**Product**
A two-wheel self-balancing WiFi camera robot with an aimable camera, a ranger and two floor sensors.

**Who needs it and why**
- Training centres run robotics classes with their own fleets. Their technicians do the repairs between lessons.
- Students need to see balance control, remote driving and sensing on one small machine.

**Volume**
- 3,000 a year.

**Size and mass**
- Shelf bay: 250 mm wide and 120 mm deep, with the camera level and facing ahead.
- Height: at most 240 mm at any camera position.
- Mass: at most 1.3 kg.

**Performance**
- 1.5 m/s on a level floor, and 1:12 access ramps.
- Passes over a 15 mm cable cover lying between the wheels.
- Camera sweeps 160° side to side and looks 40° above level at every heading.
- Video reaches across a 30 m hall.
- Detects obstacles ahead, and a floor edge before the wheels reach it.

**Power**
- 11.1 V battery supply, rated 18 W.
- A 60-minute lesson on one charge.

**Must mate with**
- Wheel motors from the centres' stock, with the NEMA 17 face: 42.3 mm square, four M3 holes on a 31 mm square, 22 mm pilot, 5 mm shaft.
- Existing chargers: 12.6 V, 1 A, 5.5 × 2.1 mm plug.

**Use and abuse**
- Indoors, dry, 10 to 35 °C.
- Falls forwards and backwards from standing, many times a term, without damage.
- One switch stops every drive, even with a computer connected.
- A failed motor, sensor or board is changed with hand tools and no soldering.

**Design reasoning**

## What the robot has to withstand

I plan for 1.15 kg, a weight of 11.3 N. Three cases size the structure and drives:

- **Catching a fall.** Holding a body that leans 28° takes 1.15 × 9.81 × tan 28° = 6.0 N at the floor; bringing it upright takes more.
- **Landing on one wheel.** I allow five times the weight, 56 N.
- **Falling forwards or backwards.** The robot comes to rest on whatever stands out on that side.

## Where everything goes

| Choice | Taken | Alternative | Why it loses |
|---|---|---|---|
| Drive | Stepper, wheel direct on its shaft | Geared DC motor on the same face | 1° of gear play is 0.7 mm at the tread on every reversal, and balancing reverses constantly. It also needs an encoder |
| Wheel | 85 mm diameter | 65 mm | The motor reaches 21 mm below the axle: 32.5 − 21 = 11.5 mm clearance, and 15 is needed |
| Deck | Above the tyres | Between them | 120 mm lies between the tyres. Controller, radio and head base need 68.6 + 52.5 + 32 = 153 mm |
| Camera head | Over the left wheel | On top of the boards | The header plugs end 137 mm up and the head reaches up to 123 mm above its deck: 260 mm, against 240 |
| Battery | Between bracket and deck | Under the motors | An 18.4 mm pack would leave 3 mm above the floor |

The deck is 197 × 68.5 mm, and its underside clears the tyre spikes by 5 mm. The radio and antenna sit opposite the head. Taking the head as 80 g, it moves the centre of mass by less than 6 mm on a 160 mm track.

## Wheels that catch a falling body

At 28° of lean each wheel needs 6.0 × 0.0425 / 2 = 0.13 N m. The stepper gives 0.2 N m at its running current and, up to about 1 m/s, 0.32 N m in a one-second boost. At 1.5 m/s the wheel turns at 340 rpm, inside the range where 0.2 N m is available. Top speed is 500 rpm, or 2.2 m/s.

The wheel's middle is 38 mm outside the front motor bearing. A 56 N landing bends the 5 mm shaft to 56 × 38 / 12.3 = 173 MPa. That is below the roughly 240 MPa yield of 303 stainless and acceptable for an occasional blow, but the overhang shouldn't grow. A brass hub carries the wheel on a 12 mm model-car hexagon, so wheels are exchangeable.

The inverted-U bracket is 1.52 mm stainless sheet. At its narrowest section, through slots and a screw hole, 45.7 of 60 mm remains, and the same landing gives at most 56 × 55 / 17.6 = 175 MPa. At the bracket's middle it gives at most 56 × 80 / 23.1 = 194 MPa. The roughly 205 MPa yield of 304 is too near for an assumed load: the sheet must go to 2 mm, which gives 112 MPa, unless measured landings prove milder.

For a fall backwards, each leg of the bracket runs out into a rounded nose that ends 51 mm behind the axle. Without the noses the head would land first, at about 65° of lean with the camera laid back. They touch at about 39°, after the controller has cut the drive at 28°, as it does forwards. The landing on one nose gives 56 × 19 / 44.8 = 24 MPa at its root.

## A head that aims and can be repaired

Two micro servos pan and tilt the head. With about 50 g laid back 57 mm from the tilt axis, the tilt servo holds 0.05 × 9.81 × 0.057 = 0.028 N m. It is rated at 0.06 and peaks at 0.18.

The pan servo hangs head down between two side frames. Their faces stay 0.4 mm apart, so two screws draw four ribs onto its case. The frames also carry the ranger, which therefore pans with the camera. A ball neck, held by a squeezed rubber plug, gives 20° of hand adjustment and yields to a push.

## Seeing the floor edge

Two M18 infrared switches stand 55 mm ahead of the axle and 35.5 mm above the floor, one ahead of each tyre, on an aluminium bar. Set between the tyres, they would let a wheel reach a slanting edge first. Here an edge slanting by 45° is seen 55 − 20 = 35 mm before the tyre's outer side gets there. The switches are also what a forward fall lands on. On a flat floor they touch at about 36° of lean, so the controller cuts the drive at 28°. Allowing 25 N on each, the 2 mm bar sees 25 × 55 / 13.7 = 100 MPa at its outer screw holes, and as much where it passes the pillars. That is about half the yield of 5052-H32.

## Pieces, materials and processes

3,000 sets a year repay moulds for the shaped parts. Flat parts are cut, most of them without tooling.

| Pieces | Material | Process and what it asks |
|---|---|---|
| Motor bracket | Stainless 304 | Laser cut with its noses, two bends |
| Sensor bar | Aluminium 5052-H32 | Laser cut |
| Stand | Plywood | Sawn, edges rounded |
| Deck | FR4 | Routed and drilled; flat, round-ended slots |
| Controller, shield | FR4 | Etched, placed, reflowed |
| Hubs | Brass C360, nickel plated | Turned, hexagon milled, tapped |
| Rims | ABS, blue paint | Moulded; slides form the bead grooves |
| Tyres | Natural rubber | Moulded on a loose core; tread segments release the spikes |
| Pan base, side frames, cradle, clip, camera shells | ABS | Moulded; drafted walls, pins or slides for cross holes |
| Bezel, focus ring, end discs | ABS, chrome plated | Moulded, then plated |
| Ball stem | PA6-GF30 | Moulded, parted along its axis |
| Ranger holder | Acrylic | Laser cut, one hot bend |
| Battery pad, ball brake | Foam, EPDM | Die cut |

Motors, servos, sensors, camera module, radio, antenna, battery, nylon pillars, plugs and screws are bought.

## Power, stop and leads

The three-cell pack holds 11.1 × 2.2 = 24.4 Wh. At running current the motor windings take 6.6 W together; radio, camera, sensors and controller take about 3 W. That leaves about 8 W of the 18 for motion.

The latching switch opens the transistor that feeds every drive. A computer's USB supply reaches only the controller, through its own diode.

Motor leads rise through slots in bracket and deck. Servo and ranger leads share a spiral-wrapped loop behind the boards, which gives slack for panning. Nylon nuts sit over the battery, 1.2 mm above its sleeve.

## Building and repairing it

1. Pillars and the sensor bar go on the bracket, then the motors with their leads plugged in, the battery and the infrared switches.
2. The head is built, then fixed to the loose deck. Its pan screw is driven from below.
3. The deck goes on, followed by controller, radio, shield and leads.
4. Hubs are locked on the shaft flats, and the wheels go on last.

A motor comes out after its wheel, hub and four screws. Changing the pan servo is the slow repair: its horn screw lies above the tyre, so that wheel and its hub must come off too.

## Check against the brief

| Target | Verdict |
|---|---|
| 3,000 a year | Met by the processes chosen: about 12 robots a working day |
| 250 × 120 mm bay | Met on its stand: about 224 × 118 mm, antenna, sensors and noses included. Switched off and leaning on its floor sensors, it is about 150 mm deep, so a plywood block comes with each robot. It is 100 mm wide, 80 mm deep and 24 mm high, carries the bracket and motors between the tyres, and holds the wheels 2.5 mm off the shelf |
| 240 mm high | Met: 205 mm level, under 215 mm at any tilt or neck angle |
| 1.3 kg | Met: 1.15 kg, or about 1.19 kg with the bracket in 2 mm sheet |
| 1.5 m/s | Met only once a technician frees the speed for a floor without edges: 2.2 m/s at top motor speed. Whether that restriction will do is still to be asked of the buyer |
| 1:12 ramp | Met: 0.02 N m a wheel. By estimate the floor sensors touch on ramps of about 13° |
| 15 mm cable cover | Met: 21.5 mm upright, and still 15 mm at 15° of lean |
| 160° sweep | Met in total, but short to the right: 180°, of which 44° right and 136° left, because the shield is in the ranger's way. The robot turns to see further right. To close this, the ranger must move from the head to the deck's front edge, and the pan horn must be reset on its spline to share the sweep evenly |
| 40° up at every heading | Met: 90°, reduced to 45° beyond 56° left, where the camera would lie on the leads |
| 30 m video | To be tested |
| Obstacles ahead | To be tested: the ranger looks 12° down, so its axis meets the floor about 0.6 m out, and it must also catch what stands before the right wheel, 160 mm to its side. With the head turned aside it would miss them, so the controller faces it ahead whenever the robot drives forward, which rules out looking aside on the move until the ranger sits on the deck |
| Floor edge | Missed in reverse, where no sensor looks, and when driving almost along an edge: slanting by more than 70°, it meets the tyre's outer side first. Otherwise to be tested, at crawling speed: braking at 1 m/s², 55 mm stops only 0.33 m/s, and the 35 mm left at a 45° edge only 0.26 m/s, and less because the robot has to lean back before it can brake. Until a technician frees it for a floor without edges, the controller holds the driver to a speed that stops in time in tests at an edge, and to reversing only over floor just crossed. The gaps remain until the switches stand outside the tyres' outer sides and a small sensor looks down behind each tyre |
| 11.1 V, 18 W | Met in ordinary driving: about 11 W, of which 1.4 W climbs a 1:12 ramp at 1.5 m/s, which leaves 7 W for losses in the motors' iron, the drivers and the tyres. At full torque and top speed the motors alone draw 2.6 A, 29 W, in bursts; the pack gives 5 A, but the buyer must say whether bursts may pass 18 W |
| 60 minutes | Met: 24.4 / 18 = 81 minutes at nominal capacity |
| NEMA 17 face, charger | Met: 22.5 mm pilot hole, 3.4 mm holes on a 31 mm square, 5 mm hub bore; 5.5 × 2.1 mm socket. The bracket is drawn for motors 34 mm long, so the centres must give the length of theirs |
| 10 to 35 °C, dry | To be tested: motors are estimated to run 20 K above the room |
| Forward fall | To be tested |
| Backward fall | Not assured: the bracket's noses land before the head does, but the head stands on the pan servo's plastic spline alone, which may break. By estimate the centre of mass, 23 mm above the axle, drops 5 mm on the way to the noses, and a rise of 2 mm would carry it over them. So the noses need rubber ends that absorb the blow, and the head a bearing that relieves the spline. Tests must show that the landing takes up enough of the fall to keep the robot from tipping over onto the head, and that the spline stands the jolt |
| One stop switch | Met by the circuit: it cuts motors and servos, and USB feeds only the controller. Its transistor and diode aren't in the model yet |
| Repair by hand tools | Met: modules plug and screw in. The ranger is glued to its holder, so the two are changed together |

The model that follows shows the robot without its stand. The changes named above and the tests of both falls and of the floor edge hold up its release; the stand and the controller's limits must be ready by the first delivery.

design.py (build123d, millimetres) builds the pieces and their assembly, and ends with product, the parts list, where each made piece names the folder of its shop programs. Its other words: bodies: what moves as one, the first standing still; joins: how the copies of a body hold; joints: a tree, each at 0 in the pose drawn; holds_by: the pair that keeps a setting, or hand, or load; flexible: thin and springy; rolls: how it runs on the floor; cables: drawn only; order: each copy with the way it comes from, and how far; show: about six seconds of the product at work; along: threaded on before the wire is fixed; in_place: wound, tied or threaded where it sits; yearly: how many are made in a year; spec: the ratings, loads, sizes and flows of such a product; turn: leaves its place by turning; drives: what moves each axis; tools: tool points with their payload; balances: it walks, flies, swims or balances. Part 1 of 3:

FILE: design.py
"""Two-wheel self-balancing WiFi camera robot: stepper wheels, pan-tilt camera head, ranger and two floor sensors."""
import math

from build123d import *


# ---- Wheels
AXLE_Z = 42.5
WHEEL_X = 80
TYRE_R, TYRE_W, TYRE_WALL = 39.8, 40, 2
SHOULDER_R, SHOULDER_Z, WIDEST_R = 36.4, 17.2, 32.6
SPIKE_ROWS, SPIKES_A_ROW, SPIKE_PITCH = 42, 5, 6.7
SPIKE_ROOT_D, SPIKE_TIP_D, SPIKE_H = 3, 1.2, 2.7
MOULD_LINE_W, MOULD_LINE_H = 0.3, 0.2
RIM_R, RIM_W, FLANGE_T = 28.2, 38, 1.8
BEAD_R, BEAD_Z, RIDGE_R = 26, 13.6, 27.2  # bead grooves
BARREL_R = 24
SPOKES, SPOKE_W, SPOKE_H, SPOKE_PHASE = 7, 3.8, 5.4, -5
SPOKE_HUB_Z, SPOKE_RIM_Z = 2, 11
BOSS_R, BOSS_TOP = 8, 7.5
WHEEL_HEX, HEX_FLOOR, HEX_DEPTH, WEB_T = 12, 1.5, 5, 2.5  # 12 mm model-car wheel hexagon
HUB_D, HUB_L, HUB_HEX, HUB_HEX_L = 11, 24, 11.8, 6.5
HUB_BORE_L, HUB_DRILL_L, HUB_TAP_L, HUB_SCREW_Z, HUB_CHAMFER = 12, 13, 8, 3.5, 0.5  # depths
HUB_X = WHEEL_X + HEX_FLOOR - HUB_L

# ---- Stepper, NEMA 17
MOTOR_W, MOTOR_L, FRONT_CAP, REAR_CAP = 42, 34, 8, 10
MOTOR_HOLES, PILOT_D, PILOT_H = 31, 22, 2
SHAFT_D, SHAFT_L, SHAFT_FLAT = 5, 22, 2
STACK_L = MOTOR_L - FRONT_CAP - REAR_CAP
STACK_Z = -FRONT_CAP - STACK_L / 2
STATOR_BORE, AIR_GAP, POLES, POLE_TEETH, ROTOR_TEETH = 22, 0.1, 8, 6, 50
POLE_W, SHOE_R, YOKE_R, MAGNET_T = 3.6, 12.6, 18, 2
BEARING_D, BEARING_W, BEARING_RACE = 16, 5, 8.5  # 625 ball bearing
BEARING_Z = (-6.5, -31.5)
TIE_Z, TIE_L = -31.5, 27
MOTOR_SOCKET_Z = -28
MOTOR_WAYS, WINDING_WAYS = 6, (1, 3, 4, 6)  # one winding lies between ways 1 and 3 of the socket, the other between 4 and 6

# ---- Chassis
SHEET = 1.52
BRACKET_W, BRACKET_D, BRACKET_TOP, LEG_BOTTOM, LEG_CORNER = 95, 60, 66, 21.5, 3
M3_CLEAR, M3_CORE, M25_CLEAR, M25_HEAD, M2_CLEAR = 3.4, 2.5, 2.7, 4.7, 2.3
PILOT_2, PILOT_17, CLEAR_2, CLEAR_17 = 1.6, 1.35, 2.2, 1.9  # for tapping screws of 2 and 1.7
PILOT_CLEAR = 22.5
PILLAR_X, PILLAR_Y, DECK_PILLAR, BOARD_PILLAR, STUD_L = 38.5, 25, 24, 15, 6
SHORT_STUD_L, LONG_STUD_L, PILLAR_TAP_L = 4, 8, 9  # the short studs lie over the battery
LOW_HEAD_D, LOW_HEAD_H, MOTOR_SCREW_L = 5.6, 1.1, 5
SLOT_W = 5.5  # passes the plugs of the motor leads
BRACKET_SLOTS = [(18, 25, 24), (31, -19, 16)]  # x, y, length; each on both sides; the front pair ends beside the battery
NOSE = [(28, -1), (51, -9, 3), (51, -15, 3), (28, -15)]  # the bumper behind each leg, as (y, z) from the axle
EYE_X, EYE_Y, EYE_Z, EYE_D, EYE_L = 80, -55, 35.5, 18, 45  # infrared switches, M18 x 1, ahead of the tyres
EYE_NUT_H = 8
BAR_T, BAR_R, BAR_SCREW_X, BAR_SCREW_Y = 2, 11.5, (15, 25), -26.5
BAR_EDGE = [(30, -23), (33, -29.5, 2), (43, -29.5), (EYE_X, EYE_Y + BAR_R), (EYE_X, EYE_Y - 7), (33, -47)]  # left half of the sensor bar, ahead of pillar and tyre
PCB = 1.6
DECK_W, DECK_D, DECK_CORNER = 197, 68.5, 2.5
DECK_Z = BRACKET_TOP + DECK_PILLAR
DECK_TOP = DECK_Z + PCB
DECK_SLOTS = [(80, 28, 26, 4, 0), (42, 0, 22, 8, 90), (-41, 0, 22, 11, 90)]  # x, y, length, width, angle; the wide one passes the battery's plug
DECK_ACCESS_D = 8  # for the pan horn's screw
PACK_L, PACK_W, PACK_T, CELL_D, CELL_L = 69, 55, 18.4, 18, 65  # three 18650 cells
POWER_LEAD_Y, CHARGE_LEAD_X = -9, 30
PAD_L, PAD_W, PAD_T, PAD_CORNER = 50, 36, 2, 3
PACK_Z = BRACKET_TOP + PAD_T + PACK_T / 2
NUT_M3_H, LOCK_NUT_H, NUT_M25_H, NUT_M2_H = 2.4, 4, 2, 1.6

# ---- Boards: Arduino Uno length, width and 2.54 mm headers, measured from the front left corner
PITCH = 2.54
BOARD_L, BOARD_W, BOARD_CORNER, BOARD_HOLE_D = 68.6, 53.3, 1.5, 3.2
BOARD_X, BOARD_Y = -32, -28.3
BOARD_HOLES = [(14, 3), (15.2, 50.3), (65.6, 7.6), (65.6, 35.6)]  # the Uno's holes, drawn in to 3 from the edges
SHORT_STRIPS, LONG_STRIPS = [(39.37, 2.54), (57.15, 2.54)], [(32.77, 50.8), (54.61, 50.8)]
SOCKET_H, SPACER_H, PIN_L, PIN_W, PLUG_H = 8.5, 2.5, 6, 0.64, 14
CONTROLLER_Z = DECK_TOP + BOARD_PILLAR
SHIELD_Z = CONTROLLER_Z + PCB + SOCKET_H + SPACER_H
JACK_AT, JACK_AXIS, JACK_L, JACK_W = (-4, 6.8), 6.5, 14.2, 9
JACK_LEG_D, JACK_LEGS = 3, [(JACK_AT[0] + x, JACK_AT[1]) for x in (13.7, 7.7)]
JACK_LUG, JACK_LUG_L, JACK_SLOT = (JACK_AT[0] + 10.7, JACK_AT[1] - 4.7), 3, (3, 1)  # the third leg of a DC-005 jack and its plated slot
SWITCH_AT, SWITCH_TRAVEL, SWITCH_BASE_H = (14.6, 8.6), 1.5, 3
USB_AT, USB_AXIS = (-3, 21.3), 3.8
USB_LEG_D, USB_LEGS = 2.3, [(USB_AT[0] + 10.3, USB_AT[1] + y) for y in (-6.6, 6.6)]
CAPACITORS, OUTPUT_CAPACITOR_AT = [(23.6, 5.3), (29.6, 38), (37.4, 38)], (51.5, 8.6)
DRIVER_SOCKETS, DRIVER_AXIS = [(69.6, 35.8, 0), (-1, 37.3, 180)], 3
SERVO_HEADER_AT = (62.5, 11.6)
SIGNAL_HEADERS = [(65, 23, 90), (14, 47, 0), (16.5, 22.8, 90)]
RADIO_X, RADIO_Y, RADIO_L, RADIO_W, RADIO_T = -70.7, -2.3, 52.5, 52.5, 1
RADIO_HOLES = [(-22.8, -23.2), (22.7, -23.2), (-22.8, 23.2), (22.7, 16)]
RADIO_Z = DECK_TOP + NUT_M3_H + BOARD_PILLAR
PH_PITCH, PH_DEPTH, PH_T = 2, 4, 3.4  # JST PH
RADIO_PORTS, RADIO_PORT_X, RADIO_PORT_H = [(-12, 4), (2, 5)], 6, 4.8  # y and ways of the supply's socket and the camera's, lying under the board
SMA_AT, SMA_AXIS, ANTENNA_REACH, WHIP_D, WHIP_L, WHIP_LEAN = (-21.3, 14.6), 6.8, 20.3, 7.2, 39.5, 9
INLINE_USB_AT, CHARGE_SOCKET_AT = (-33, 29.5, 115), (35, 33.6, 71)

# ---- Micro servo SG90, measured down from the tip of its spline
SERVO_W, SERVO_L, SERVO_H, SERVO_END = 12.2, 23, 29.2, 6.1
SPLINE_D, SPLINE_L, SPLINE_TEETH = 4.8, 3.2, 20
SERVO_TOP, LUG_TOP, LUG_T, LUG_SPAN, LUG_HOLES = 7.2, 11.3, 2.5, 32.3, 28
SERVO_MID = SERVO_L / 2 - SERVO_END
SERVO_LEAD_Z = 25.5
HORN_HUB_D, HORN_T, HORN_WEB, HORN_ARM_W = 7, 1.5, 1, 4
CROSS_LONG = 15.5
CROSS_SHORT, CROSS_SCREW, ARM_REACH, ARM_SCREWS = 8.8, 6.5, 12.5, (6.5, 11)

# ---- Camera head: x along the tilt axis, y to the rear of the head
DRAFT, LEAST_DRAFT = 1, 0.6
PAN_X, PAN_Y, PAN_ANGLE = 80.5, 5, 56
BASE_W, BASE_L, BASE_H, BASE_Y, BASE_WALL = 32, 38, 4.4, -5, 1.6
BASE_HOLES = [(sx * 13.2, BASE_Y + sy * 15.7) for sx, sy in ((-1, -1), (1, 1), (1, -1), (-1, 1))]  # the first two take screws
BASE_SCREW_L = 10
COLLAR_D, COLLAR_TOP = 21.6, 11.4
PAN_TIP_Z = DECK_TOP + BASE_H + HORN_WEB
JAW_T = 1.8
FRAME_Z = PAN_TIP_Z + LUG_TOP - JAW_T
FRAME_WALL, CLAMP_X, FRAME_X, FLARE_Z = 2, 9.5, 16.5, 5.5
FLARE_TOP = FLARE_Z + FRAME_X - CLAMP_X
SERVO_PLAY, LUG_PLAY, LEAD_IN = 0.25, 0.1, 0.4  # each side of the body and of the lugs
FRAME_GAP, GRIP_RIB_W, GRIP_RIB_PITCH, GRIP = 0.4, 1.2, 17, 0.04  # the frames stay apart, so that their screws draw four ribs onto the servo
SPIGOT_D, SPIGOT_L, SPIGOT_PLAY = 3.6, 2.2, 0.1  # round each screw
CLAMP_REAR, CLAMP_FRONT, BLOCK_L, BLOCK_H = SERVO_END + SERVO_PLAY, SERVO_END - SERVO_L - SERVO_PLAY, 6, 10.2
FRAME_SCREW_Z, FRAME_SCREW_Y = 7.3, (CLAMP_REAR + BLOCK_L / 2, CLAMP_FRONT - BLOCK_L / 2)
FRAME_BACK, PIVOT_R, PEG_D, PEG_L = 10.5, 4.8, 4, 2.8
TONGUE_Z, TONGUE_T, TONGUE_X, TONGUE_KNEE, TONGUE_END = 2.5, 2.5, 7, -28, -37.5
FOOT_KEY_W, FOOT_KEY_L, FOOT_KEY_H = 2, 1.5, 1.5  # two keys on the tongue aim the ranger
TILT_Y, TILT_Z = 14, 134
TILT_TIP_X = FRAME_X - FRAME_WALL + HORN_T - HORN_WEB
HORN_PAD = 1
HEAD_X = -2
CRADLE_W, CRADLE_FRONT, CRADLE_REAR, CRADLE_Z, CRADLE_T = 36, -28.5, 11.5, 6.2, 1.8
CRADLE_TOP = CRADLE_Z + CRADLE_T
POST_W, POST_DROP = 4, 3
POST_L = LUG_HOLES - SERVO_L - 2 * SERVO_PLAY  # the servo slides in between the posts
POST_X = TILT_TIP_X - LUG_TOP - LUG_T
POST_Y = (-SERVO_MID + LUG_HOLES / 2, -SERVO_MID - LUG_HOLES / 2)
EAR_X, EAR_T, EAR_R, EAR_HOLE_D = -FRAME_X - 0.3, 2.2, 4.4, PEG_D + 0.25
BALL_Y, BALL_Z, BALL_D = -12.5, 25.3, 10
SEAT_PLAY, SEAT_DROP = 0.12, 0.2  # the ball is free at its equator and bears under the mouth
TOWER_W, TOWER_L, TOWER_TOP, TOWER_WALL, CLIP_SCREWS = 28, 10.5, 16.4, 1.6, 19
CLIP_W, CLIP_FRONT, CLIP_REAR, CLIP_BOTTOM, CLIP_TOP, CLIP_WALL, CLIP_ROUND = 40, -33, 10.6, 6, 23, 2, 8.5
CLIP_NOSE = 11
KNUCKLE_R, KNUCKLE_W, NOTCH_Z, KNUCKLE_HOLE_D, KNUCKLE_HOLE_L = 4, 5.5, 15.5, 3.6, 2
KNUCKLE_Y, KNUCKLE_Z = CLIP_REAR - KNUCKLE_R, CRADLE_TOP + KNUCKLE_R
DOME_D, DOME_TOP_D, DOME_H, MOUTH_D = 15.5, 11.6, 5.3, 9.2
SCOOP_D, SCOOP_DEPTH = 7, 1.6  # in the front and the rear of the dome's lip
PANEL_W, PANEL_REACH, PANEL_DEPTH = 23, 1.5, 0.3
MOUTH_FLARE_H, MOUTH_FLARE = 0.8, 33  # the stem stops flat against this cone
BRAKE_D, BRAKE_T = 9, 5  # rubber plug under the ball, squeezed by a fifth
STEM_D, STEM_SQUARE, STEM_FLATS, STEM_BORE, STEM_FLOOR = 5.4, 4, 3.6, 1.7, -2
STEM_PINCH = 0.08  # the shells' screws draw seat and key so much under the stem's sizes

# ---- Camera
LENS_RISE, NECK_UP, NECK_TURN = 30, 9, -6
CAM_R, CAM_L, CAM_WALL, SEAM_X = 15.5, 57, 1.8, 20.5
NECK_D, NECK_Z, KEY_Z, KEY_L = 9.3, -20.3, -17.5, 2.5
DISC_R, DISC_RIM_R, DISC_RIM_X, DISC_T, DISC_CROWN = 12.2, 13.2, 26.2, 1.2, 0.6
SHELL_SCREW_X, SHELL_SCREW_Z, SHELL_SEAT_Y, WELL_D = 22.8, 10.5, 2, 3.4
BEZEL_R, BEZEL_IN, BEZEL_OUT, BEZEL_BAND, BEZEL_BOTTOM, BEZEL_END = 14.5, 14.9, 16, 19, -12, 0.1
BEZEL_PEGS = [(-11, 0), (11, 2)]
LED_AT, LED_D, LOBE_R, MIC_AT, MIC_D = (12.5, -7.3), 3, 3.8, (18.5, 7), 1.3
LENS_D, LENS_FRONT, RING_D, RING_BACK, RING_T = 12, 18.5, 17, 16.9, 2
RING_GAP = 0.6  # the lens goes 0.25 either way
MODULE_L, MODULE_W, MODULE_T, MODULE_SCREW_X = 39, 19, 1, 15
CORD_Z, CORD_D = -7.5, 3
SH_W, SH_T, SH_L, SH_SOCKET_H, SH_PROUD = 5, 2.8, 5, 4.3, 1.5  # JST SH, four ways, on the image board
CORD_HOLE_W, CORD_HOLE_L = 4, 6.8  # it runs down behind the lead, and passes the plug on edge
TIE_W, TIE_T, TIE_SEAT_Y, TIE_SEAT_D = 2.5, 1, 9, 7  # a cable tie on the lead bears on a seat in the rear shell

# ---- Ranger HC-SR04 and its holder
RANGER_L, RANGER_W, RANGER_T, CAN_D, CAN_L, CAN_PITCH, CRYSTAL_Y = 45, 20, 1.2, 16, 12, 26, -7
RANGER_CHIPS = [(-17.5, -1, 90), (0, -3, 0), (17.5, -1, 90)]  # x, y, angle
HOLDER_T, HOLDER_LOBE, HOLDER_BOTTOM, HOLDER_NECK, HOLDER_BEND_R = 2, 11.7, -10.5, 15, 2
HOLDER_BEND_Y, HOLDER_LEAN, FOOT_L, FOOT_Y = -12.2, 12, 8, -30
FOOT_HOLE = 4  # a driver passes the ranger and its plug
RANGER_PLUG_AT = (0, 10.5, -3.7)

# ---- Leads
WIRE_D = 1.2
WRAP_D, WRAP_T, WRAP_STRIP, WRAP_TURNS = 7.6, 0.5, 10, 13
WRAP_PATH = [(50, 25, 103), (34, 33, 105), (12, 39, 108.5), (-10, 40.5, 116), (-22, 37, 126), (-25, 28, 135), (-18, 15, 142), (-1, 3, 145.5), (14, -3.5, 146)]

CUT, COMMON = Mode.SUBTRACT, Mode.INTERSECT
ALONG_X, ALONG_Y = Plane.YZ, Plane(x_dir=(1, 0, 0), z_dir=(0, -1, 0), origin=(0, 0, 0))


def slope(length, angle=DRAFT):
    return length * math.tan(math.radians(angle))


def block(xs, ys, zs, mode=Mode.ADD):
    """A box between two x, two y and two z."""
    with Locations((sum(xs) / 2, sum(ys) / 2, sum(zs) / 2)):
        Box(abs(xs[1] - xs[0]), abs(ys[1] - ys[0]), abs(zs[1] - zs[0]), mode=mode)


def both(size):
    return (-size / 2, size / 2)


def rods(d, start, end, places=((0, 0),), plane=Plane.XY, taper=0, mode=Mode.ADD):
    """Round bosses or holes from one level of a plane to another."""
    with BuildSketch(plane.offset(start)) as circles:
        with Locations(*places):
            Circle(d / 2)
    extrude(circles.sketch, end - start, taper=taper, mode=mode)


def outline(points):
    """A closed outline; a third number rounds that corner."""
    with BuildSketch(mode=Mode.PRIVATE) as shape:
        corners = [p[:2] for p in points]
        clockwise = sum(a[0] * b[1] - b[0] * a[1] for a, b in zip(corners, corners[1:] + corners[:1])) < 0
        Polygon(*(corners[::-1] if clockwise else corners), align=None)
        for x, y, radius in (p for p in points if len(p) == 3):
            fillet(shape.vertices().sort_by_distance((x, y, 0))[0], radius)
    return shape.sketch


def prism(sketch, start, end, plane=Plane.XY, taper=0, mode=Mode.ADD):
    """Extrudes a sketch from one level of a plane to another."""
    extrude(plane.offset(start) * sketch, end - start, taper=taper, mode=mode)


def turned(points, mode=Mode.ADD):
    """Revolves an outline of (radius, z) about Z."""
    revolve(Plane.XZ * outline(points), Axis.Z, mode=mode)


def toothed(teeth, root, tip, land=0.4):
    """A wheel of square teeth."""
    step = 2 * math.pi / teeth
    return outline([(r * math.cos((k + f) * step), r * math.sin((k + f) * step)) for k in range(teeth)
                    for r, f in ((root, -land / 2 - 0.08), (tip, -land / 2), (tip, land / 2), (root, land / 2 + 0.08))])


def octagon(width, corner):
    a, b = width / 2, width / 2 - corner
    return outline([(a, -b), (a, b), (b, a), (-b, a), (-a, b), (-a, -b), (-b, -a), (b, -a)])


def square_of(pitch):
    return [(sx * pitch / 2, sy * pitch / 2) for sx in (-1, 1) for sy in (-1, 1)]


def row_of(count, pitch):
    return [(k - (count - 1) / 2) * pitch for k in range(count)]


# ======================================================================== chassis
PILLARS = [(sx * PILLAR_X, sy * PILLAR_Y) for sx in (-1, 1) for sy in (-1, 1)]
BAR_HOLES = [(side * x, BAR_SCREW_Y) for side in (1, -1) for x in BAR_SCREW_X]
CONTROLLER_PILLARS = [(BOARD_X + x, BOARD_Y + y) for x, y in BOARD_HOLES]
RADIO_PILLARS = [(RADIO_X + x, RADIO_Y + y) for x, y in RADIO_HOLES]
BASE_SCREWS = [(PAN_X + x, PAN_Y + y) for x, y in BASE_HOLES[:2]]


def make_bracket():
    """Inverted U of stainless sheet; its origin is the middle of the axle."""
    top, bottom, half = BRACKET_TOP - AXLE_Z, LEG_BOTTOM - AXLE_Z, BRACKET_W / 2
    with BuildPart() as bracket:
        prism(outline([(-half, bottom), (-half, top, 2 * SHEET), (half, top, 2 * SHEET), (half, bottom), (half - SHEET, bottom),
                       (half - SHEET, top - SHEET, SHEET), (SHEET - half, top - SHEET, SHEET), (SHEET - half, bottom)]), *both(BRACKET_D), ALONG_Y)
        fillet(bracket.edges().filter_by(Axis.X).group_by(Axis.Z)[0], LEG_CORNER)
        # each leg runs out at the rear into a bumper
        for inner in (half - SHEET, -half):
            prism(outline(NOSE), inner, inner + SHEET, ALONG_X)
        # NEMA 17 pilot and screw holes
        rods(PILOT_CLEAR, -half, half, plane=ALONG_X, mode=CUT)
        rods(M3_CLEAR, -half, half, square_of(MOTOR_HOLES), ALONG_X, mode=CUT)
        rods(M3_CLEAR, top - SHEET, top, PILLARS + BAR_HOLES, mode=CUT)
        with BuildSketch(Plane.XY.offset(top)):
            for x, y, length in BRACKET_SLOTS:
                with Locations((x, y), (-x, y)):
                    SlotOverall(length, SLOT_W)
        extrude(amount=-SHEET, mode=CUT)
    return bracket.part


def bar_outline():
    """The sensor bar from above."""
    with BuildSketch(mode=Mode.PRIVATE) as bar:
        add(outline(BAR_EDGE + [(-x, *rest) for x, *rest in BAR_EDGE[::-1]]))
        with Locations((EYE_X, EYE_Y), (-EYE_X, EYE_Y)):
            Circle(BAR_R)
            Circle(EYE_D / 2 + 0.15, mode=CUT)
        with Locations(*BAR_HOLES):
            Circle(M3_CLEAR / 2, mode=CUT)
    return bar.sketch


def make_sensor_bar():
    with BuildPart() as bar:
        prism(bar_outline(), 0, BAR_T)
    return bar.part


def make_deck():
    with BuildPart() as deck:
        with BuildSketch():
            RectangleRounded(DECK_W, DECK_D, DECK_CORNER)
            for x, y, length, width, angle in DECK_SLOTS:
                with Locations((x, y)):
                    SlotOverall(length, width, rotation=angle, mode=CUT)
        extrude(amount=PCB)
        rods(BOARD_HOLE_D, 0, PCB, PILLARS + CONTROLLER_PILLARS + RADIO_PILLARS, mode=CUT)
        rods(M25_CLEAR, 0, PCB, BASE_SCREWS, mode=CUT)
        rods(DECK_ACCESS_D, 0, PCB, [(PAN_X, PAN_Y)], mode=CUT)
    return deck.part


def make_battery_pad():
    with BuildPart() as pad:
        with BuildSketch():
            RectangleRounded(PAD_L, PAD_W, PAD_CORNER)
        extrude(amount=PAD_T)
    return pad.part


def board_blank():
    with BuildPart() as board:
        with BuildSketch():
            RectangleRounded(BOARD_L, BOARD_W, BOARD_CORNER, align=(Align.MIN, Align.MIN))
        extrude(amount=PCB)
    return board.part


def make_shield():
    with BuildPart() as board:
        add(board_blank())
        rods(JACK_LEG_D, 0, PCB, JACK_LEGS, mode=CUT)
        rods(USB_LEG_D, 0, PCB, USB_LEGS, mode=CUT)
        with BuildSketch():
            with Locations(JACK_LUG):
                SlotOverall(*JACK_SLOT)
        extrude(amount=PCB, mode=CUT)
    return board.part


def make_controller():
    with BuildPart() as board:
        add(board_blank())
        rods(BOARD_HOLE_D, 0, PCB, BOARD_HOLES, mode=CUT)
    return board.part


# ======================================================================== wheels: z along the axle, outward
def tread_radius(z):
    return TYRE_R - (TYRE_R - SHOULDER_R) * (z / SHOULDER_Z) ** 2


def tyre_sector():
    """One pitch of the tyre, with its two staggered rows of spikes."""
    side, flange, w = TYRE_W / 2, RIM_W / 2 - FLANGE_T, TYRE_WALL
    with BuildPart() as sector:
        with BuildSketch(Plane.XZ):
            with BuildLine():
                Bezier((SHOULDER_R, -SHOULDER_Z), (2 * TYRE_R - SHOULDER_R, 0), (SHOULDER_R, SHOULDER_Z))
                Bezier((SHOULDER_R - w, 1 - SHOULDER_Z), (2 * TYRE_R - SHOULDER_R - w, 0), (SHOULDER_R - w, SHOULDER_Z - 1))
                for s in (1, -1):
                    ThreePointArc((SHOULDER_R, s * SHOULDER_Z), (SHOULDER_R - 1.5, s * (side - 0.9)), (WIDEST_R, s * side))
                    ThreePointArc((WIDEST_R, s * side), (RIM_R + 2, s * (side - 0.3)), (RIM_R, s * RIM_W / 2))
                    Polyline((RIM_R, s * RIM_W / 2), (RIM_R, s * flange), (BEAD_R, s * (flange - 0.4)), (BEAD_R, s * (BEAD_Z + 0.6)),
                             (RIM_R, s * (BEAD_Z + 0.8)), (RIM_R + w, s * (flange + 0.6)))
                    ThreePointArc((RIM_R + w, s * (flange + 0.6)), (WIDEST_R, s * (side - w)), (SHOULDER_R - w, s * (SHOULDER_Z - 1)))
            make_face()
            with Locations((TYRE_R, 0)):
                Rectangle(2 * MOULD_LINE_H, MOULD_LINE_W)
        revolve(axis=Axis.Z, revolution_arc=720 / SPIKE_ROWS)
        spikes = [Rot(0, 0, (row + 0.5) * 360 / SPIKE_ROWS) * Pos(tread_radius(z) - 0.5, 0, z) * Rot(0, 90 - z, 0) for row in (0, 1)
                  for z in (v + (-1) ** row * SPIKE_PITCH / 4 for v in row_of(SPIKES_A_ROW, SPIKE_PITCH))]
        with Locations(*spikes):
            Cone(SPIKE_ROOT_D / 2 + 0.2, SPIKE_TIP_D / 2, SPIKE_H + 0.5, align=(Align.CENTER, Align.CENTER, Align.MIN))
    return sector.part


def make_tyre():
    sector = tyre_sector()
    with BuildPart() as tyre:
        with PolarLocations(0, SPIKE_ROWS // 2):
            add(sector)
    return tyre.part


def make_rim():
    face, flange, mouth = RIM_W / 2, RIM_W / 2 - FLANGE_T, HEX_FLOOR - HEX_DEPTH
    groove = [(RIM_R, flange), (BEAD_R, flange - 0.4), (BEAD_R, BEAD_Z), (RIDGE_R, BEAD_Z - 0.2), (RIDGE_R, BEAD_Z - 1.2), (BEAD_R, BEAD_Z - 1.4)]
    with BuildPart() as rim:
        # barrel with a stepped lip and two bead grooves
        turned([(BARREL_R + 0.5, -face), (BARREL_R, SPOKE_RIM_Z), (BARREL_R + 0.2, face - 2.8), (BARREL_R + 1.2, face - 1.4), (BARREL_R + 2.3, face - 1.1),
                (BARREL_R + 2.6, face), (RIM_R, face, 0.6), *groove, *[(r, -z) for r, z in groove[::-1]], (RIM_R, -face)])
        # centre boss, sunk for the screw head
        turned([(2.2, HEX_FLOOR), (2.2, HEX_FLOOR + WEB_T), (4.6, HEX_FLOOR + WEB_T), (5.2, BOSS_TOP), (BOSS_R - 0.3, BOSS_TOP),
                (BOSS_R + 0.4, SPOKE_HUB_Z + 0.6), (BOSS_R + 0.2, mouth), (2.2, mouth)])
        with BuildSketch(Plane.XY.offset(mouth)):
            RegularPolygon(WHEEL_HEX / 2 + 0.03, 6, major_radius=False)
        extrude(amount=HEX_DEPTH, taper=LEAST_DRAFT, mode=CUT)
        chamfer(rim.faces().filter_by(Plane.XY).sort_by_distance((BOSS_R - 0.5, 0, mouth))[0].inner_wires()[0].edges(), 0.3)
        # dished spokes, each spreading into a shoe at the barrel
        half = SPOKE_W / 2
        section = outline([(-half, 0), (half, 0), (half - 0.3, SPOKE_H - 0.8), (half - 1, SPOKE_H), (1 - half, SPOKE_H), (0.3 - half, SPOKE_H - 0.8)])
        run = Vector(BARREL_R + 0.6 - 7, 0, SPOKE_RIM_Z - SPOKE_HUB_Z)
        with BuildPart(mode=Mode.PRIVATE) as spoke:
            prism(outline([(BARREL_R - 3, -half + 0.4), (BARREL_R + 0.7, -half - 2), (BARREL_R + 0.7, half + 2), (BARREL_R - 3, half - 0.4)]),
                  SPOKE_RIM_Z - 2.5, SPOKE_RIM_Z + SPOKE_H - 0.6, taper=2)
            split(bisect_by=Plane((7, 0, SPOKE_HUB_Z - 0.3), z_dir=(-run.Z, 0, run.X)))
            extrude(Pos(7, 0, SPOKE_HUB_Z - 0.3) * (ALONG_X * section), run.length, dir=run)
        with PolarLocations(0, SPOKES, SPOKE_PHASE):
            add(spoke.part)
    return rim.part


def make_hub():
    c, r = HUB_CHAMFER, HUB_D / 2
    with BuildPart() as hub:
        with BuildSketch(Plane.XY.offset(HUB_L - HUB_HEX_L)):
            RegularPolygon(HUB_HEX / 2, 6, major_radius=False)
        extrude(amount=HUB_HEX_L)
        turned([(r + 0.3, HUB_L), (r + 2.3, HUB_L), (r + 2.3, HUB_L - 2)], CUT)
        turned([(0, 0), (r - c, 0), (r, c), (r, HUB_L - HUB_HEX_L), (0, HUB_L - HUB_HEX_L)])
        # reamed seat of the motor shaft, core hole and M4 for the wheel screw
        turned([(0, 0), (SHAFT_D / 2 + 0.3, 0), (SHAFT_D / 2, 0.3), (SHAFT_D / 2, HUB_BORE_L), (2.4, HUB_BORE_L), (2.4, HUB_DRILL_L), (1.65, HUB_DRILL_L + 0.45),
                (1.65, HUB_L - HUB_TAP_L), (2, HUB_L - HUB_TAP_L), (2, HUB_L), (0, HUB_L)], CUT)
        rods(3, 0, r, [(0, HUB_SCREW_Z)], ALONG_X, mode=CUT)  # M3
    return hub.part


# ======================================================================== pan and tilt mount
def make_pan_base():
    under = BASE_H - BASE_WALL
    with BuildPart() as base:
        with BuildSketch():
            with Locations((0, BASE_Y)):
                RectangleRounded(BASE_W, BASE_L, 2.5)
        extrude(amount=BASE_H, taper=DRAFT)
        # hollow underside, leaving four corner pads and two screw bosses
        with BuildSketch():
            with Locations((0, BASE_Y)):
                Rectangle(BASE_W - 2 * BASE_WALL, BASE_L - 2 * BASE_WALL)
            with Locations(*[(x + math.copysign(1, x), y + math.copysign(1, y)) for x, y in BASE_HOLES]):
                RectangleRounded(7.4, 7.4, 2.7, mode=CUT)
            with Locations((0, CROSS_SCREW), (0, -CROSS_SCREW)):
                Circle(2, mode=CUT)
        extrude(amount=under, mode=CUT)
        r, rise = COLLAR_D / 2, slope(COLLAR_TOP - BASE_H)
        turned([(r, BASE_H), (r - rise, COLLAR_TOP), (r - 1.5 + rise, COLLAR_TOP), (r - 1.5, BASE_H)])
        # the horn's long arms stand out through two slots
        with BuildSketch(Plane.XY.offset(BASE_H)):
            Rectangle(BASE_W, HORN_ARM_W + 0.2)
        extrude(amount=COLLAR_TOP - BASE_H, taper=-DRAFT, mode=CUT)
        # ribs that key the cross horn
        with BuildSketch(Plane.XY.offset(BASE_H)):
            Rectangle(HORN_ARM_W + 2.6, COLLAR_D)
            Rectangle(COLLAR_D, HORN_ARM_W + 2.6)
            Circle(HORN_HUB_D / 2 + 1.3)
            Circle(r - 0.7, mode=COMMON)
            Rectangle(HORN_ARM_W + 0.2, COLLAR_D, mode=CUT)
            Rectangle(COLLAR_D, HORN_ARM_W + 0.2, mode=CUT)
            Circle(HORN_HUB_D / 2 + 0.1, mode=CUT)
        extrude(amount=HORN_T)
        with Locations(*[(x, y, BASE_H) for x, y in BASE_HOLES]):
            CounterSinkHole(M25_CLEAR / 2, M25_HEAD / 2, counter_sink_angle=90)
        rods(PILOT_17, 0, BASE_H, [(0, CROSS_SCREW), (0, -CROSS_SCREW)], mode=CUT)
        rods(5.5, 0, BASE_H, mode=CUT)
    return base.part


PIVOT = (TILT_Y, TILT_Z - FRAME_Z)
FLARE_SECTION = [(CLAMP_X, 0), (CLAMP_X, FLARE_Z), (FRAME_X, FLARE_TOP), (FRAME_X, 40)]
TONGUE_PLAN = [(CLAMP_X, CLAMP_FRONT - BLOCK_L), (TONGUE_X, TONGUE_KNEE), (TONGUE_X, TONGUE_END)]
RANGER_SCREW_Y = FOOT_Y - FOOT_HOLE


def arm_outline(grow):
    """The single arm of the tilt horn, pointing to +y."""
    hub, tip = HORN_HUB_D / 2 + grow, HORN_ARM_W / 2 + grow
    with BuildSketch(mode=Mode.PRIVATE) as arm:
        Circle(hub)
        add(outline([(hub - 0.7, 0), (tip, ARM_REACH), (-tip, ARM_REACH), (0.7 - hub, 0)]))
        with Locations((0, ARM_REACH)):
            Circle(tip)
    return arm.sketch


FRAME_SCREWS = [(y, FRAME_SCREW_Z) for y in FRAME_SCREW_Y]
FRAME_SEAM = FRAME_GAP / 2


def side_frame():
    """What both frames share: the jaws and ribs for the pan servo, the flared cheek and half of the ranger's tongue."""
    y, z = PIVOT
    with BuildPart() as frame:
        inner = [(x - FRAME_WALL, h + 0.8 * (0 < h < 40)) for x, h in FLARE_SECTION[::-1]]
        prism(outline(FLARE_SECTION + inner), -30, 30, ALONG_Y)
        with BuildSketch(ALONG_X):
            add(outline([(CLAMP_FRONT - 0.5, 0), (CLAMP_REAR + 0.5, 0), (CLAMP_REAR + 0.5, FLARE_Z), (CLAMP_REAR, FLARE_Z), (CLAMP_REAR, BLOCK_H + 0.6),
                         (FRAME_BACK, FLARE_TOP + 1), (FRAME_BACK, z - 3), (y, z + PIVOT_R), (y - ARM_REACH - 3, z + PIVOT_R, 3), (CLAMP_FRONT, FLARE_TOP + 1),
                         (CLAMP_FRONT, FLARE_Z), (CLAMP_FRONT - 0.5, FLARE_Z)]))
            with Locations(PIVOT):
                Circle(PIVOT_R)
            add(outline([(6.5, FLARE_TOP + 3, 1), (6.5, z - 5.5, 1), (-3.5, z - 5.5, 1), (-9, FLARE_TOP + 3, 1)]), mode=CUT)
        extrude(amount=FRAME_X, mode=COMMON)
        # screw blocks, and the tongue with its key
        with BuildSketch(ALONG_X.offset(CLAMP_X)):
            with Locations(*[(at, BLOCK_H / 2) for at in FRAME_SCREW_Y]):
                Rectangle(BLOCK_L, BLOCK_H)
        extrude(amount=FRAME_SEAM - CLAMP_X, taper=LEAST_DRAFT)
        with BuildPart():
            thin, thick = slope(-CLAMP_X / 2, LEAST_DRAFT), slope(CLAMP_X / 2, LEAST_DRAFT)
            prism(outline([(0, TONGUE_Z - thin), (CLAMP_X, TONGUE_Z - thick), (CLAMP_X, TONGUE_Z + TONGUE_T + thick), (0, TONGUE_Z + TONGUE_T + thin)]),
                  -FRAME_SCREW_Y[1], -TONGUE_END, ALONG_Y)
            prism(outline([(FRAME_SEAM, FRAME_SCREW_Y[1]), (CLAMP_X, FRAME_SCREW_Y[1]), *TONGUE_PLAN[:2], (*TONGUE_PLAN[2], 2), (FRAME_SEAM, TONGUE_END)]), 0, BLOCK_H, mode=COMMON)
        key, seat = FOOT_KEY_W / 2, TONGUE_Z + TONGUE_T
        prism(Pos(RANGER_SCREW_Y, seat) * outline([(-key, -0.5), (key, -0.5), (key, FOOT_KEY_H, 0.6), (-key, FOOT_KEY_H, 0.6)]), TONGUE_X - FOOT_KEY_L, TONGUE_X, ALONG_X)
        rods(M2_CLEAR, 0, BLOCK_H, [(0, RANGER_SCREW_Y)], mode=CUT)
        # slot for the servo's lugs, with a lead-in
        for floor, draft in ((SERVO_W / 2 + SERVO_PLAY, LEAST_DRAFT), (FRAME_SEAM + 2 * LEAD_IN, 25)):
            with BuildSketch(ALONG_X.offset(floor)):
                with Locations((-SERVO_MID, JAW_T + LUG_T / 2)):
                    Rectangle(LUG_SPAN + 2 * SERVO_PLAY, LUG_T + 2 * LUG_PLAY)
            extrude(amount=-floor, taper=-draft, mode=CUT)
        # ribs that grip the servo's flank
        flank = SERVO_W / 2 - GRIP
        rib = outline([(flank, 0), (CLAMP_X - 1, 0), (CLAMP_X - 1, FLARE_Z), (CLAMP_X - 1 + BLOCK_H - FLARE_Z, BLOCK_H), (flank, BLOCK_H - 0.1)])
        for at in both(GRIP_RIB_PITCH):
            prism(rib, *[SERVO_MID + at + side for side in both(GRIP_RIB_W)], ALONG_Y)
    return frame.part


def make_left_frame():
    """Carries the tilt horn in a pocket, and the seats of the right frame's spigots."""
    at_pivot, inside = Pos(*PIVOT) * Rot(0, 0, 90), FRAME_X - FRAME_WALL
    with BuildPart() as frame:
        add(side_frame())
        rods(CLEAR_2 + 0.15, 0, CLAMP_X, FRAME_SCREWS, ALONG_X, LEAST_DRAFT, CUT)
        rods(SPIGOT_D + SPIGOT_PLAY, FRAME_SEAM, FRAME_SEAM + SPIGOT_L, FRAME_SCREWS, ALONG_X, mode=CUT)
        prism(at_pivot * arm_outline(1.2), FRAME_X, FRAME_X + HORN_PAD, ALONG_X)
        prism(at_pivot * arm_outline(0.1), inside, inside + HORN_T, ALONG_X, mode=CUT)
        chamfer(frame.faces().filter_by(ALONG_X).sort_by_distance((inside, 0, PIVOT[1] - 4))[0].inner_wires().sort_by(Axis.Z)[-1].edges(), 0.3)
        rods(5, inside, FRAME_X + HORN_PAD, [PIVOT], ALONG_X, mode=CUT)
        rods(CLEAR_17, inside, FRAME_X + HORN_PAD, [(PIVOT[0] - at, PIVOT[1]) for at in ARM_SCREWS], ALONG_X, mode=CUT)
    return frame.part


def make_right_frame():
    """Carries the peg on which the cradle's ear turns, and two spigots that locate the left frame."""
    with BuildPart() as frame:
        add(side_frame())
        rods(SPIGOT_D, FRAME_SEAM, FRAME_SEAM - SPIGOT_L, FRAME_SCREWS, ALONG_X)
        chamfer(frame.faces().group_by(Axis.X)[0].edges(), LEAD_IN)
        rods(PILOT_2 + 0.1, FRAME_SEAM - SPIGOT_L, CLAMP_X, FRAME_SCREWS, ALONG_X, LEAST_DRAFT, CUT)
        rods(PEG_D, FRAME_X, FRAME_X + PEG_L, [PIVOT], ALONG_X)
        chamfer(frame.faces().sort_by(Axis.X)[-1].edges(), LEAD_IN)
        mirror(about=Plane.YZ, mode=Mode.REPLACE)
    return frame.part


CLIP_SCREW_AT = [(HEAD_X + x, BALL_Y) for x in both(CLIP_SCREWS)]


def make_cradle():
    """Its origin lies on the tilt axis."""
    left, right = HEAD_X + CRADLE_W / 2, HEAD_X - CRADLE_W / 2
    with BuildPart() as cradle:
        prism(outline([(right, CRADLE_FRONT, 6), (left, CRADLE_FRONT, 6), (left, CRADLE_REAR, 1), (right, CRADLE_REAR, 1)]), CRADLE_Z, CRADLE_TOP)
        # hollow saddle for the camera's clip
        with BuildSketch(Plane.XY.offset(CRADLE_TOP)):
            with Locations((HEAD_X, BALL_Y)):
                RectangleRounded(TOWER_W, TOWER_L, 2.4)
        extrude(amount=TOWER_TOP - CRADLE_TOP, taper=DRAFT)
        with BuildSketch(Plane.XY.offset(CRADLE_Z)):
            with Locations((HEAD_X, BALL_Y)):
                RectangleRounded(TOWER_W - 2 * TOWER_WALL, TOWER_L - 2 * TOWER_WALL, 0.8)
        extrude(amount=TOWER_TOP - TOWER_WALL - CRADLE_Z, taper=DRAFT, mode=CUT)
        rods(CLEAR_2, CRADLE_Z, TOWER_TOP, CLIP_SCREW_AT, mode=CUT)
        # posts for the tilt servo's lugs
        with BuildSketch(Plane.XY.offset(CRADLE_Z)):
            with Locations(*[(POST_X - POST_W / 2 + 0.04, y) for y in POST_Y]):
                Rectangle(POST_W, POST_L)
        extrude(amount=-CRADLE_Z - POST_DROP, taper=LEAST_DRAFT)
        rods(PILOT_2, POST_X - POST_W - 1, POST_X + 1, [(y, 0) for y in POST_Y], ALONG_X, mode=CUT)
        # pivot ear
        with BuildPart():
            with BuildSketch(ALONG_X.offset(EAR_X)):
                Circle(EAR_R)
                add(outline([(-13, CRADLE_Z), (-2.8, -3.3), (EAR_R - 0.1, -0.8), (6.5, CRADLE_Z)]))
                Circle(EAR_HOLE_D / 2, mode=CUT)
            extrude(amount=-EAR_T)
            lean = slope(CRADLE_Z + EAR_R, LEAST_DRAFT)
            prism(outline([(EAR_X, CRADLE_Z), (EAR_X - EAR_T, CRADLE_Z), (EAR_X - EAR_T + lean, -EAR_R), (EAR_X - lean, -EAR_R)]), -20, 20, ALONG_Y, mode=COMMON)
    return cradle.part


def clip_arch(inset, bottom):
    """The clip's section, as (y, z)."""
    front, rear, top = CLIP_FRONT + inset, CLIP_REAR - inset, CLIP_TOP - inset
    return outline([(front - slope(CLIP_BOTTOM - bottom, 4), bottom), (rear + slope(KNUCKLE_Z - bottom, 3), bottom),
                    (rear - slope(top - KNUCKLE_Z, 3), top, CLIP_ROUND - inset), (front + slope(top - CLIP_BOTTOM, 4), top, CLIP_NOSE - inset)])


def knuckle_outline():
    with BuildSketch(mode=Mode.PRIVATE) as knuckle:
        add(outline([(KNUCKLE_Y - KNUCKLE_R, KNUCKLE_Z), (CLIP_REAR + 1, KNUCKLE_Z), (CLIP_REAR + 1, CLIP_TOP), (KNUCKLE_Y - KNUCKLE_R - 1, CLIP_TOP)]))
        add(clip_arch(0, KNUCKLE_Z), mode=COMMON)
        with Locations((KNUCKLE_Y, KNUCKLE_Z)):
            Circle(KNUCKLE_R)
    return knuckle.sketch

def notch_outline():
    """The gap between the knuckles, as (x, z)."""
    half, lean = CLIP_W / 2 - KNUCKLE_W, slope(CLIP_TOP, 1)
    return outline([(-half - lean, 0), (half + lean, 0), (half, CLIP_TOP), (-half, CLIP_TOP)])


def make_camera_clip():
    """The camera's arched foot with the ball socket; its origin lies on the tilt axis, under the rear half of the arch."""
    half, ball = CLIP_W / 2, BALL_D / 2
    with BuildPart() as clip:
        with BuildSketch(ALONG_X):
            add(clip_arch(0, CLIP_BOTTOM))
            add(clip_arch(CLIP_WALL, 0), mode=CUT)
            add(outline([(0, 0), (20, 0), (20, NOTCH_Z), (0, NOTCH_Z)]), mode=CUT)
        extrude(amount=half, both=True)
        with BuildPart():
            prism(knuckle_outline(), -half, half, ALONG_X)
            prism(notch_outline(), -20, 20, ALONG_Y, mode=CUT)
        lean = slope(CLIP_TOP - CLIP_BOTTOM)
        prism(outline([(-half, CLIP_BOTTOM), (half, CLIP_BOTTOM), (half - lean, CLIP_TOP), (lean - half, CLIP_TOP)]), -20, 40, ALONG_Y, mode=COMMON)
        for side in (1, -1):
            rods(KNUCKLE_HOLE_D, side * half, side * (half - KNUCKLE_HOLE_L), [(KNUCKLE_Y, KNUCKLE_Z)], ALONG_X, mode=CUT)
        # shallow name panel, which follows the arch; its edges run along the mould's pull
        with BuildPart(mode=CUT):
            with BuildSketch(Plane.XY.offset(CLIP_BOTTOM)):
                with Locations((0, CLIP_FRONT)):
                    RectangleRounded(PANEL_W, 2 * PANEL_REACH, 1.4)
            extrude(amount=CLIP_TOP - CLIP_BOTTOM, taper=-DRAFT)
            prism(clip_arch(PANEL_DEPTH, -1), -half, half, ALONG_X, mode=CUT)
        # dome, and a sleeve for the rubber plug
        with BuildPart(mode=Mode.PRIVATE) as dome:
            with BuildSketch(Plane.XZ):
                with BuildLine():
                    ThreePointArc((DOME_D / 2, CLIP_TOP), (DOME_D / 2 - 0.55, CLIP_TOP + 2.8), (DOME_TOP_D / 2, CLIP_TOP + DOME_H))
                    Polyline((DOME_TOP_D / 2, CLIP_TOP + DOME_H), (0, CLIP_TOP + DOME_H), (0, TOWER_TOP + 2), (ball + 1.4, TOWER_TOP + 2),
                             (ball + 1.5, CLIP_TOP - 1), (DOME_D / 2, CLIP_TOP - 1), (DOME_D / 2, CLIP_TOP))
                make_face()
            revolve(axis=Axis.Z)
        with Locations((0, BALL_Y, 0)):
            add(dome.part)
        with Locations((0, BALL_Y, BALL_Z - SEAT_DROP)):
            Sphere(ball + SEAT_PLAY, mode=CUT)
        rods(BALL_D + 2 * SEAT_PLAY, BALL_Z - SEAT_DROP, TOWER_TOP, [(0, BALL_Y)], taper=-DRAFT, mode=CUT)
        rods(MOUTH_D, BALL_Z, CLIP_TOP + DOME_H, [(0, BALL_Y)], mode=CUT)
        rods(MOUTH_D, CLIP_TOP + DOME_H - MOUTH_FLARE_H, CLIP_TOP + DOME_H, [(0, BALL_Y)], taper=-MOUTH_FLARE, mode=CUT)
        rods(SCOOP_D, -BALL_Y - DOME_D / 2, -BALL_Y + DOME_D / 2, [(0, CLIP_TOP + DOME_H - SCOOP_DEPTH + SCOOP_D / 2)], ALONG_Y, mode=CUT)
        # screw bosses
        bosses = [(x, BALL_Y) for x in both(CLIP_SCREWS)]
        rods(4.4, CLIP_TOP - CLIP_WALL, TOWER_TOP, bosses, taper=DRAFT)
        rods(PILOT_2, TOWER_TOP, CLIP_TOP - 1, bosses, mode=CUT)
    return clip.part


def make_ball_brake():
    with BuildPart() as brake:
        rods(BRAKE_D, 0, BRAKE_T)
    return brake.part


STEM_TOP = LENS_RISE + KEY_Z + KEY_L + 2


def make_ball_stem():
    """Its origin is the middle of the ball."""
    key = LENS_RISE + KEY_Z
    with BuildPart() as stem:
        Sphere(BALL_D / 2)
        rods(STEM_D, 0, key)
        block(both(STEM_SQUARE), both(STEM_FLATS), (key, key + KEY_L))
        turned([(0, key + KEY_L), (STEM_D / 2, key + KEY_L), (STEM_D / 2, STEM_TOP - 0.4), (STEM_D / 2 - 0.4, STEM_TOP), (0, STEM_TOP)])
        rods(STEM_BORE, STEM_FLOOR, STEM_TOP, taper=-LEAST_DRAFT, mode=CUT)
    return stem.part


# ======================================================================== camera: x along the barrel, the lens looks to -y
SHELL_SCREWS = [(sx * SHELL_SCREW_X, sz * SHELL_SCREW_Z) for sx in (-1, 1) for sz in (-1, 1)]
MODULE_SCREWS = [(x, 0) for x in (-MODULE_SCREW_X, MODULE_SCREW_X)]


def about_barrel(points, mode=Mode.ADD):
    """Revolves an outline of (x, radius), mirrored to both ends, about X."""
    whole = points + [(-p[0], *p[1:]) for p in points[::-1]]
    revolve(outline(whole), Axis.X, mode=mode)


def bezel_outline(grow=0.0):
    """The bezel from the front, as (x, z)."""
    with BuildSketch(mode=Mode.PRIVATE) as shape:
        Circle(BEZEL_R + grow)
        Rectangle(BEZEL_BAND + 2 * grow, BEZEL_OUT + 2, align=(Align.CENTER, Align.MIN))
        with Locations(LED_AT):
            Circle(LOBE_R + grow)
        for corner, blend in (((-BEZEL_BAND / 2, 11), 4), ((BEZEL_BAND / 2, 11), 4), ((BEZEL_R, LED_AT[1] + LOBE_R), 2), ((LED_AT[0] - LOBE_R / 2, LED_AT[1] - LOBE_R), 2)):
            fillet(shape.vertices().sort_by_distance((*corner, 0))[0], blend - grow)
        with Locations((0, BEZEL_BOTTOM - grow)):
            Rectangle(4 * BEZEL_R, BEZEL_R, align=(Align.CENTER, Align.MAX), mode=CUT)
    return shape.sketch


def camera_shell(side, boss_d):
    """Half of the barrel with its neck; side is -1 for the front and 1 for the rear."""
    end, inner = CAM_L / 2, CAM_R - CAM_WALL
    with BuildPart() as shell:
        about_barrel([(SEAM_X - 0.3, CAM_R), (SEAM_X, CAM_R - 0.3), (SEAM_X + 0.3, CAM_R), (end - 2, CAM_R - 0.2, 2.5), (end, DISC_R + 0.8), (end + 0.1, 0)])
        turned([(0, NECK_Z - 0.1), (NECK_D / 2, NECK_Z), (NECK_D / 2 + 0.1, -inner), (0, -inner)])
        with BuildPart(mode=CUT):
            # the room inside, with a groove at each end for the rim of a disc
            rib = DISC_RIM_X - 0.1
            about_barrel([(rib - 1.4, inner), (rib - 1.2, DISC_R + 0.1), (rib - 0.05, DISC_R + 0.1), (rib + 0.05, DISC_RIM_R + 0.25),
                          (rib + DISC_T + 0.15, DISC_RIM_R + 0.25), (rib + DISC_T + 0.25, DISC_R + 0.1), (end + 1, DISC_R + 0.1), (end + 1, 0)])
            with BuildSketch(ALONG_Y):
                with Locations(*[(x, z + math.copysign(3, z)) for x, z in SHELL_SCREWS]):
                    SlotCenterToCenter(6, boss_d, rotation=90)
            extrude(amount=-side * CAM_R, taper=-LEAST_DRAFT, mode=CUT)
            if side < 0:
                rods(4, MODULE_T, CAM_R, MODULE_SCREWS, ALONG_Y, taper=-LEAST_DRAFT, mode=CUT)
            else:
                rods(TIE_SEAT_D, -TIE_SEAT_Y, -CAM_R, [(0, CORD_Z)], ALONG_Y, taper=-LEAST_DRAFT, mode=CUT)
        # seat and square key of the stem
        rods(STEM_D - STEM_PINCH, NECK_Z - 1, KEY_Z, mode=CUT)
        block(both(STEM_SQUARE + 0.06), both(STEM_FLATS - STEM_PINCH), (KEY_Z, KEY_Z + KEY_L), CUT)
        rods(STEM_D - STEM_PINCH, KEY_Z + KEY_L - 0.05, -inner + 1, mode=CUT)
        split(bisect_by=ALONG_Y, keep=Keep.TOP if side < 0 else Keep.BOTTOM)
    return shell.part


def make_front_shell():
    with BuildPart() as shell:
        add(camera_shell(-1, 4))
        with BuildPart(mode=CUT):
            prism(bezel_outline(0.1), 0, CAM_R + 1, ALONG_Y)
            rods(2 * BEZEL_IN, -CAM_L, CAM_L, plane=ALONG_X, mode=CUT)
        rods(LENS_D + 1, 8, CAM_R, plane=ALONG_Y, mode=CUT)
        rods(LED_D + 0.2, 8, CAM_R, [LED_AT], ALONG_Y, mode=CUT)
        rods(MIC_D, 8, CAM_R, [MIC_AT], ALONG_Y, mode=CUT)
        rods(1.9, 12, CAM_R, BEZEL_PEGS, ALONG_Y, mode=CUT)
        rods(PILOT_17 + 0.05, 0, 5.5, SHELL_SCREWS, ALONG_Y, LEAST_DRAFT, CUT)
        rods(PILOT_17 + 0.05, MODULE_T, 7, MODULE_SCREWS, ALONG_Y, LEAST_DRAFT, CUT)
    return shell.part


def cord_hole():
    """The way out for the lead, as (x, z)."""
    with BuildSketch(mode=Mode.PRIVATE) as hole:
        with Locations((0, CORD_Z - (CORD_HOLE_L - CORD_HOLE_W) / 2)):
            SlotOverall(CORD_HOLE_L, CORD_HOLE_W, rotation=90)
    return hole.sketch


def make_rear_shell():
    with BuildPart() as shell:
        add(camera_shell(1, 5.2))
        # the raised band that carries the bezel's line over the top
        with BuildPart():
            prism(outline([(-BEZEL_BAND / 2, CAM_R + 1), (BEZEL_BAND / 2, CAM_R + 1), (BEZEL_BAND / 2 + 3, 4), (-BEZEL_BAND / 2 - 3, 4)]), -CAM_R - 1, 0, ALONG_Y)
            with BuildSketch(ALONG_X):
                with Locations((0, 0.6)):
                    Circle(CAM_R - 0.2)
                Circle(CAM_R - 1, mode=CUT)
            extrude(amount=CAM_L / 2, both=True, mode=COMMON)
        rods(CLEAR_17, 0, -SHELL_SEAT_Y, SHELL_SCREWS, ALONG_Y, mode=CUT)
        rods(WELL_D, -SHELL_SEAT_Y, -CAM_R, SHELL_SCREWS, ALONG_Y, taper=-LEAST_DRAFT, mode=CUT)
        prism(cord_hole(), -CAM_R, -3, ALONG_Y, taper=LEAST_DRAFT, mode=CUT)
    return shell.part


def make_bezel():
    with BuildPart() as bezel:
        rods(2 * BEZEL_OUT, -CAM_L / 2, CAM_L / 2, plane=ALONG_X)
        revolve(outline([(0, -8), (RING_D / 2 + 2.6, -8), (RING_D / 2 + 0.3, RING_GAP - RING_BACK), (0, RING_GAP - RING_BACK)]), Axis.Y)
        prism(bezel_outline(), BEZEL_END, RING_BACK, ALONG_Y, mode=COMMON)
        rods(2 * BEZEL_IN, -CAM_L / 2, CAM_L / 2, plane=ALONG_X, mode=CUT)
        rods(LENS_D + 1, 8, RING_BACK, plane=ALONG_Y, mode=CUT)
        rods(LED_D + 0.2, 8, RING_BACK, [LED_AT], ALONG_Y, mode=CUT)
        rods(1.6, BEZEL_IN - 1.6, BEZEL_IN + 0.5, BEZEL_PEGS, ALONG_Y)
    return bezel.part


def make_focus_ring():
    bore = LENS_D / 2 + 0.1
    with BuildPart() as ring:
        turned([(bore + 0.3, 0), (RING_D / 2, 0), (RING_D / 2 - 0.1, RING_T - 0.6), (RING_D / 2 - 0.7, RING_T), (bore, RING_T), (bore, 0.3)])
    return ring.part


def make_end_disc():
    face = CAM_L / 2 - DISC_RIM_X
    with BuildPart() as disc:
        with BuildSketch(Plane.XZ):
            with BuildLine():
                Polyline((DISC_R - 1.4, face - DISC_T - 0.1), (DISC_R - 1.3, 0), (DISC_RIM_R, 0), (DISC_RIM_R, DISC_T), (DISC_R, DISC_T), (DISC_R - 0.1, face))
                TangentArc((0, face + DISC_CROWN), (DISC_R - 0.1, face), tangent=(1, 0))
                Line((0, face + DISC_CROWN), (0, face + DISC_CROWN - DISC_T - 0.1))
                TangentArc((0, face + DISC_CROWN - DISC_T - 0.1), (DISC_R - 1.4, face - DISC_T - 0.1), tangent=(1, 0))
            make_face()
        revolve(axis=Axis.Z)
    return disc.part


# ======================================================================== ranger holder: z out of the ranger's board
HOLDER_BEND = 90 + HOLDER_LEAN


def holder_outline(neck_end):
    """The two lobes round the transducers, and the neck down to neck_end."""
    reach = CAN_PITCH / 2 + HOLDER_LOBE
    with BuildSketch(mode=Mode.PRIVATE) as shape:
        add(outline([(-reach, 0), (-reach, HOLDER_BOTTOM, 2), (-HOLDER_NECK / 2, HOLDER_BOTTOM), (-HOLDER_NECK / 2, neck_end), (HOLDER_NECK / 2, neck_end),
                     (HOLDER_NECK / 2, HOLDER_BOTTOM), (reach, HOLDER_BOTTOM, 2), (reach, 0)]))
        with Locations(*[(x, 0) for x in both(CAN_PITCH)]):
            Circle(HOLDER_LOBE)
        add(outline([(-20, HOLDER_BOTTOM), (-HOLDER_NECK / 2, HOLDER_BOTTOM), (-HOLDER_NECK / 2, -20), (-20, -20)]), mode=CUT)
        add(outline([(20, HOLDER_BOTTOM), (HOLDER_NECK / 2, HOLDER_BOTTOM), (HOLDER_NECK / 2, -20), (20, -20)]), mode=CUT)
        Circle(CAN_PITCH / 2 - HOLDER_LOBE, mode=CUT)
        with Locations(*[(x, 0) for x in both(CAN_PITCH)]):
            Circle(CAN_D / 2 + 0.15, mode=CUT)
        with Locations((0, CRYSTAL_Y)):
            SlotOverall(11, 4.4, mode=CUT)
    return shape.sketch


def foot_outline():
    with BuildSketch(mode=Mode.PRIVATE) as foot:
        add(outline([(-HOLDER_NECK / 2, 0), (-HOLDER_NECK / 2, -FOOT_L, 1.5), (HOLDER_NECK / 2, -FOOT_L, 1.5), (HOLDER_NECK / 2, 0)]))
        with Locations((0, -FOOT_HOLE)):
            Circle(M2_CLEAR / 2, mode=CUT)
            with Locations((TONGUE_X, 0), (-TONGUE_X, 0)):
                SlotCenterToCenter(2 * FOOT_KEY_L, FOOT_KEY_W + 0.2, mode=CUT)
    return foot.sketch


BEND_CENTRE = Pos(0, HOLDER_BEND_Y, HOLDER_T + HOLDER_BEND_R)
FOOT = BEND_CENTRE * Rot(-HOLDER_BEND, 0, 0) * Pos(0, 0, -HOLDER_T - HOLDER_BEND_R)


def make_ranger_holder():
    with BuildPart() as holder:
        prism(holder_outline(HOLDER_BEND_Y), 0, HOLDER_T)
        revolve(holder.faces().sort_by(Axis.Y)[0], Axis(BEND_CENTRE.position, (-1, 0, 0)), HOLDER_BEND)
        prism(foot_outline(), 0, HOLDER_T, Plane(FOOT))
    return holder.part


# ======================================================================== bought: stepper, its face at z = 0
def motor_cap(z0, z1, outer):
    with BuildPart() as cap:
        prism(octagon(MOTOR_W, 4), z0, z1)
        chamfer(cap.faces().sort_by(Axis.Z)[outer].edges(), 0.5)
    return cap.part
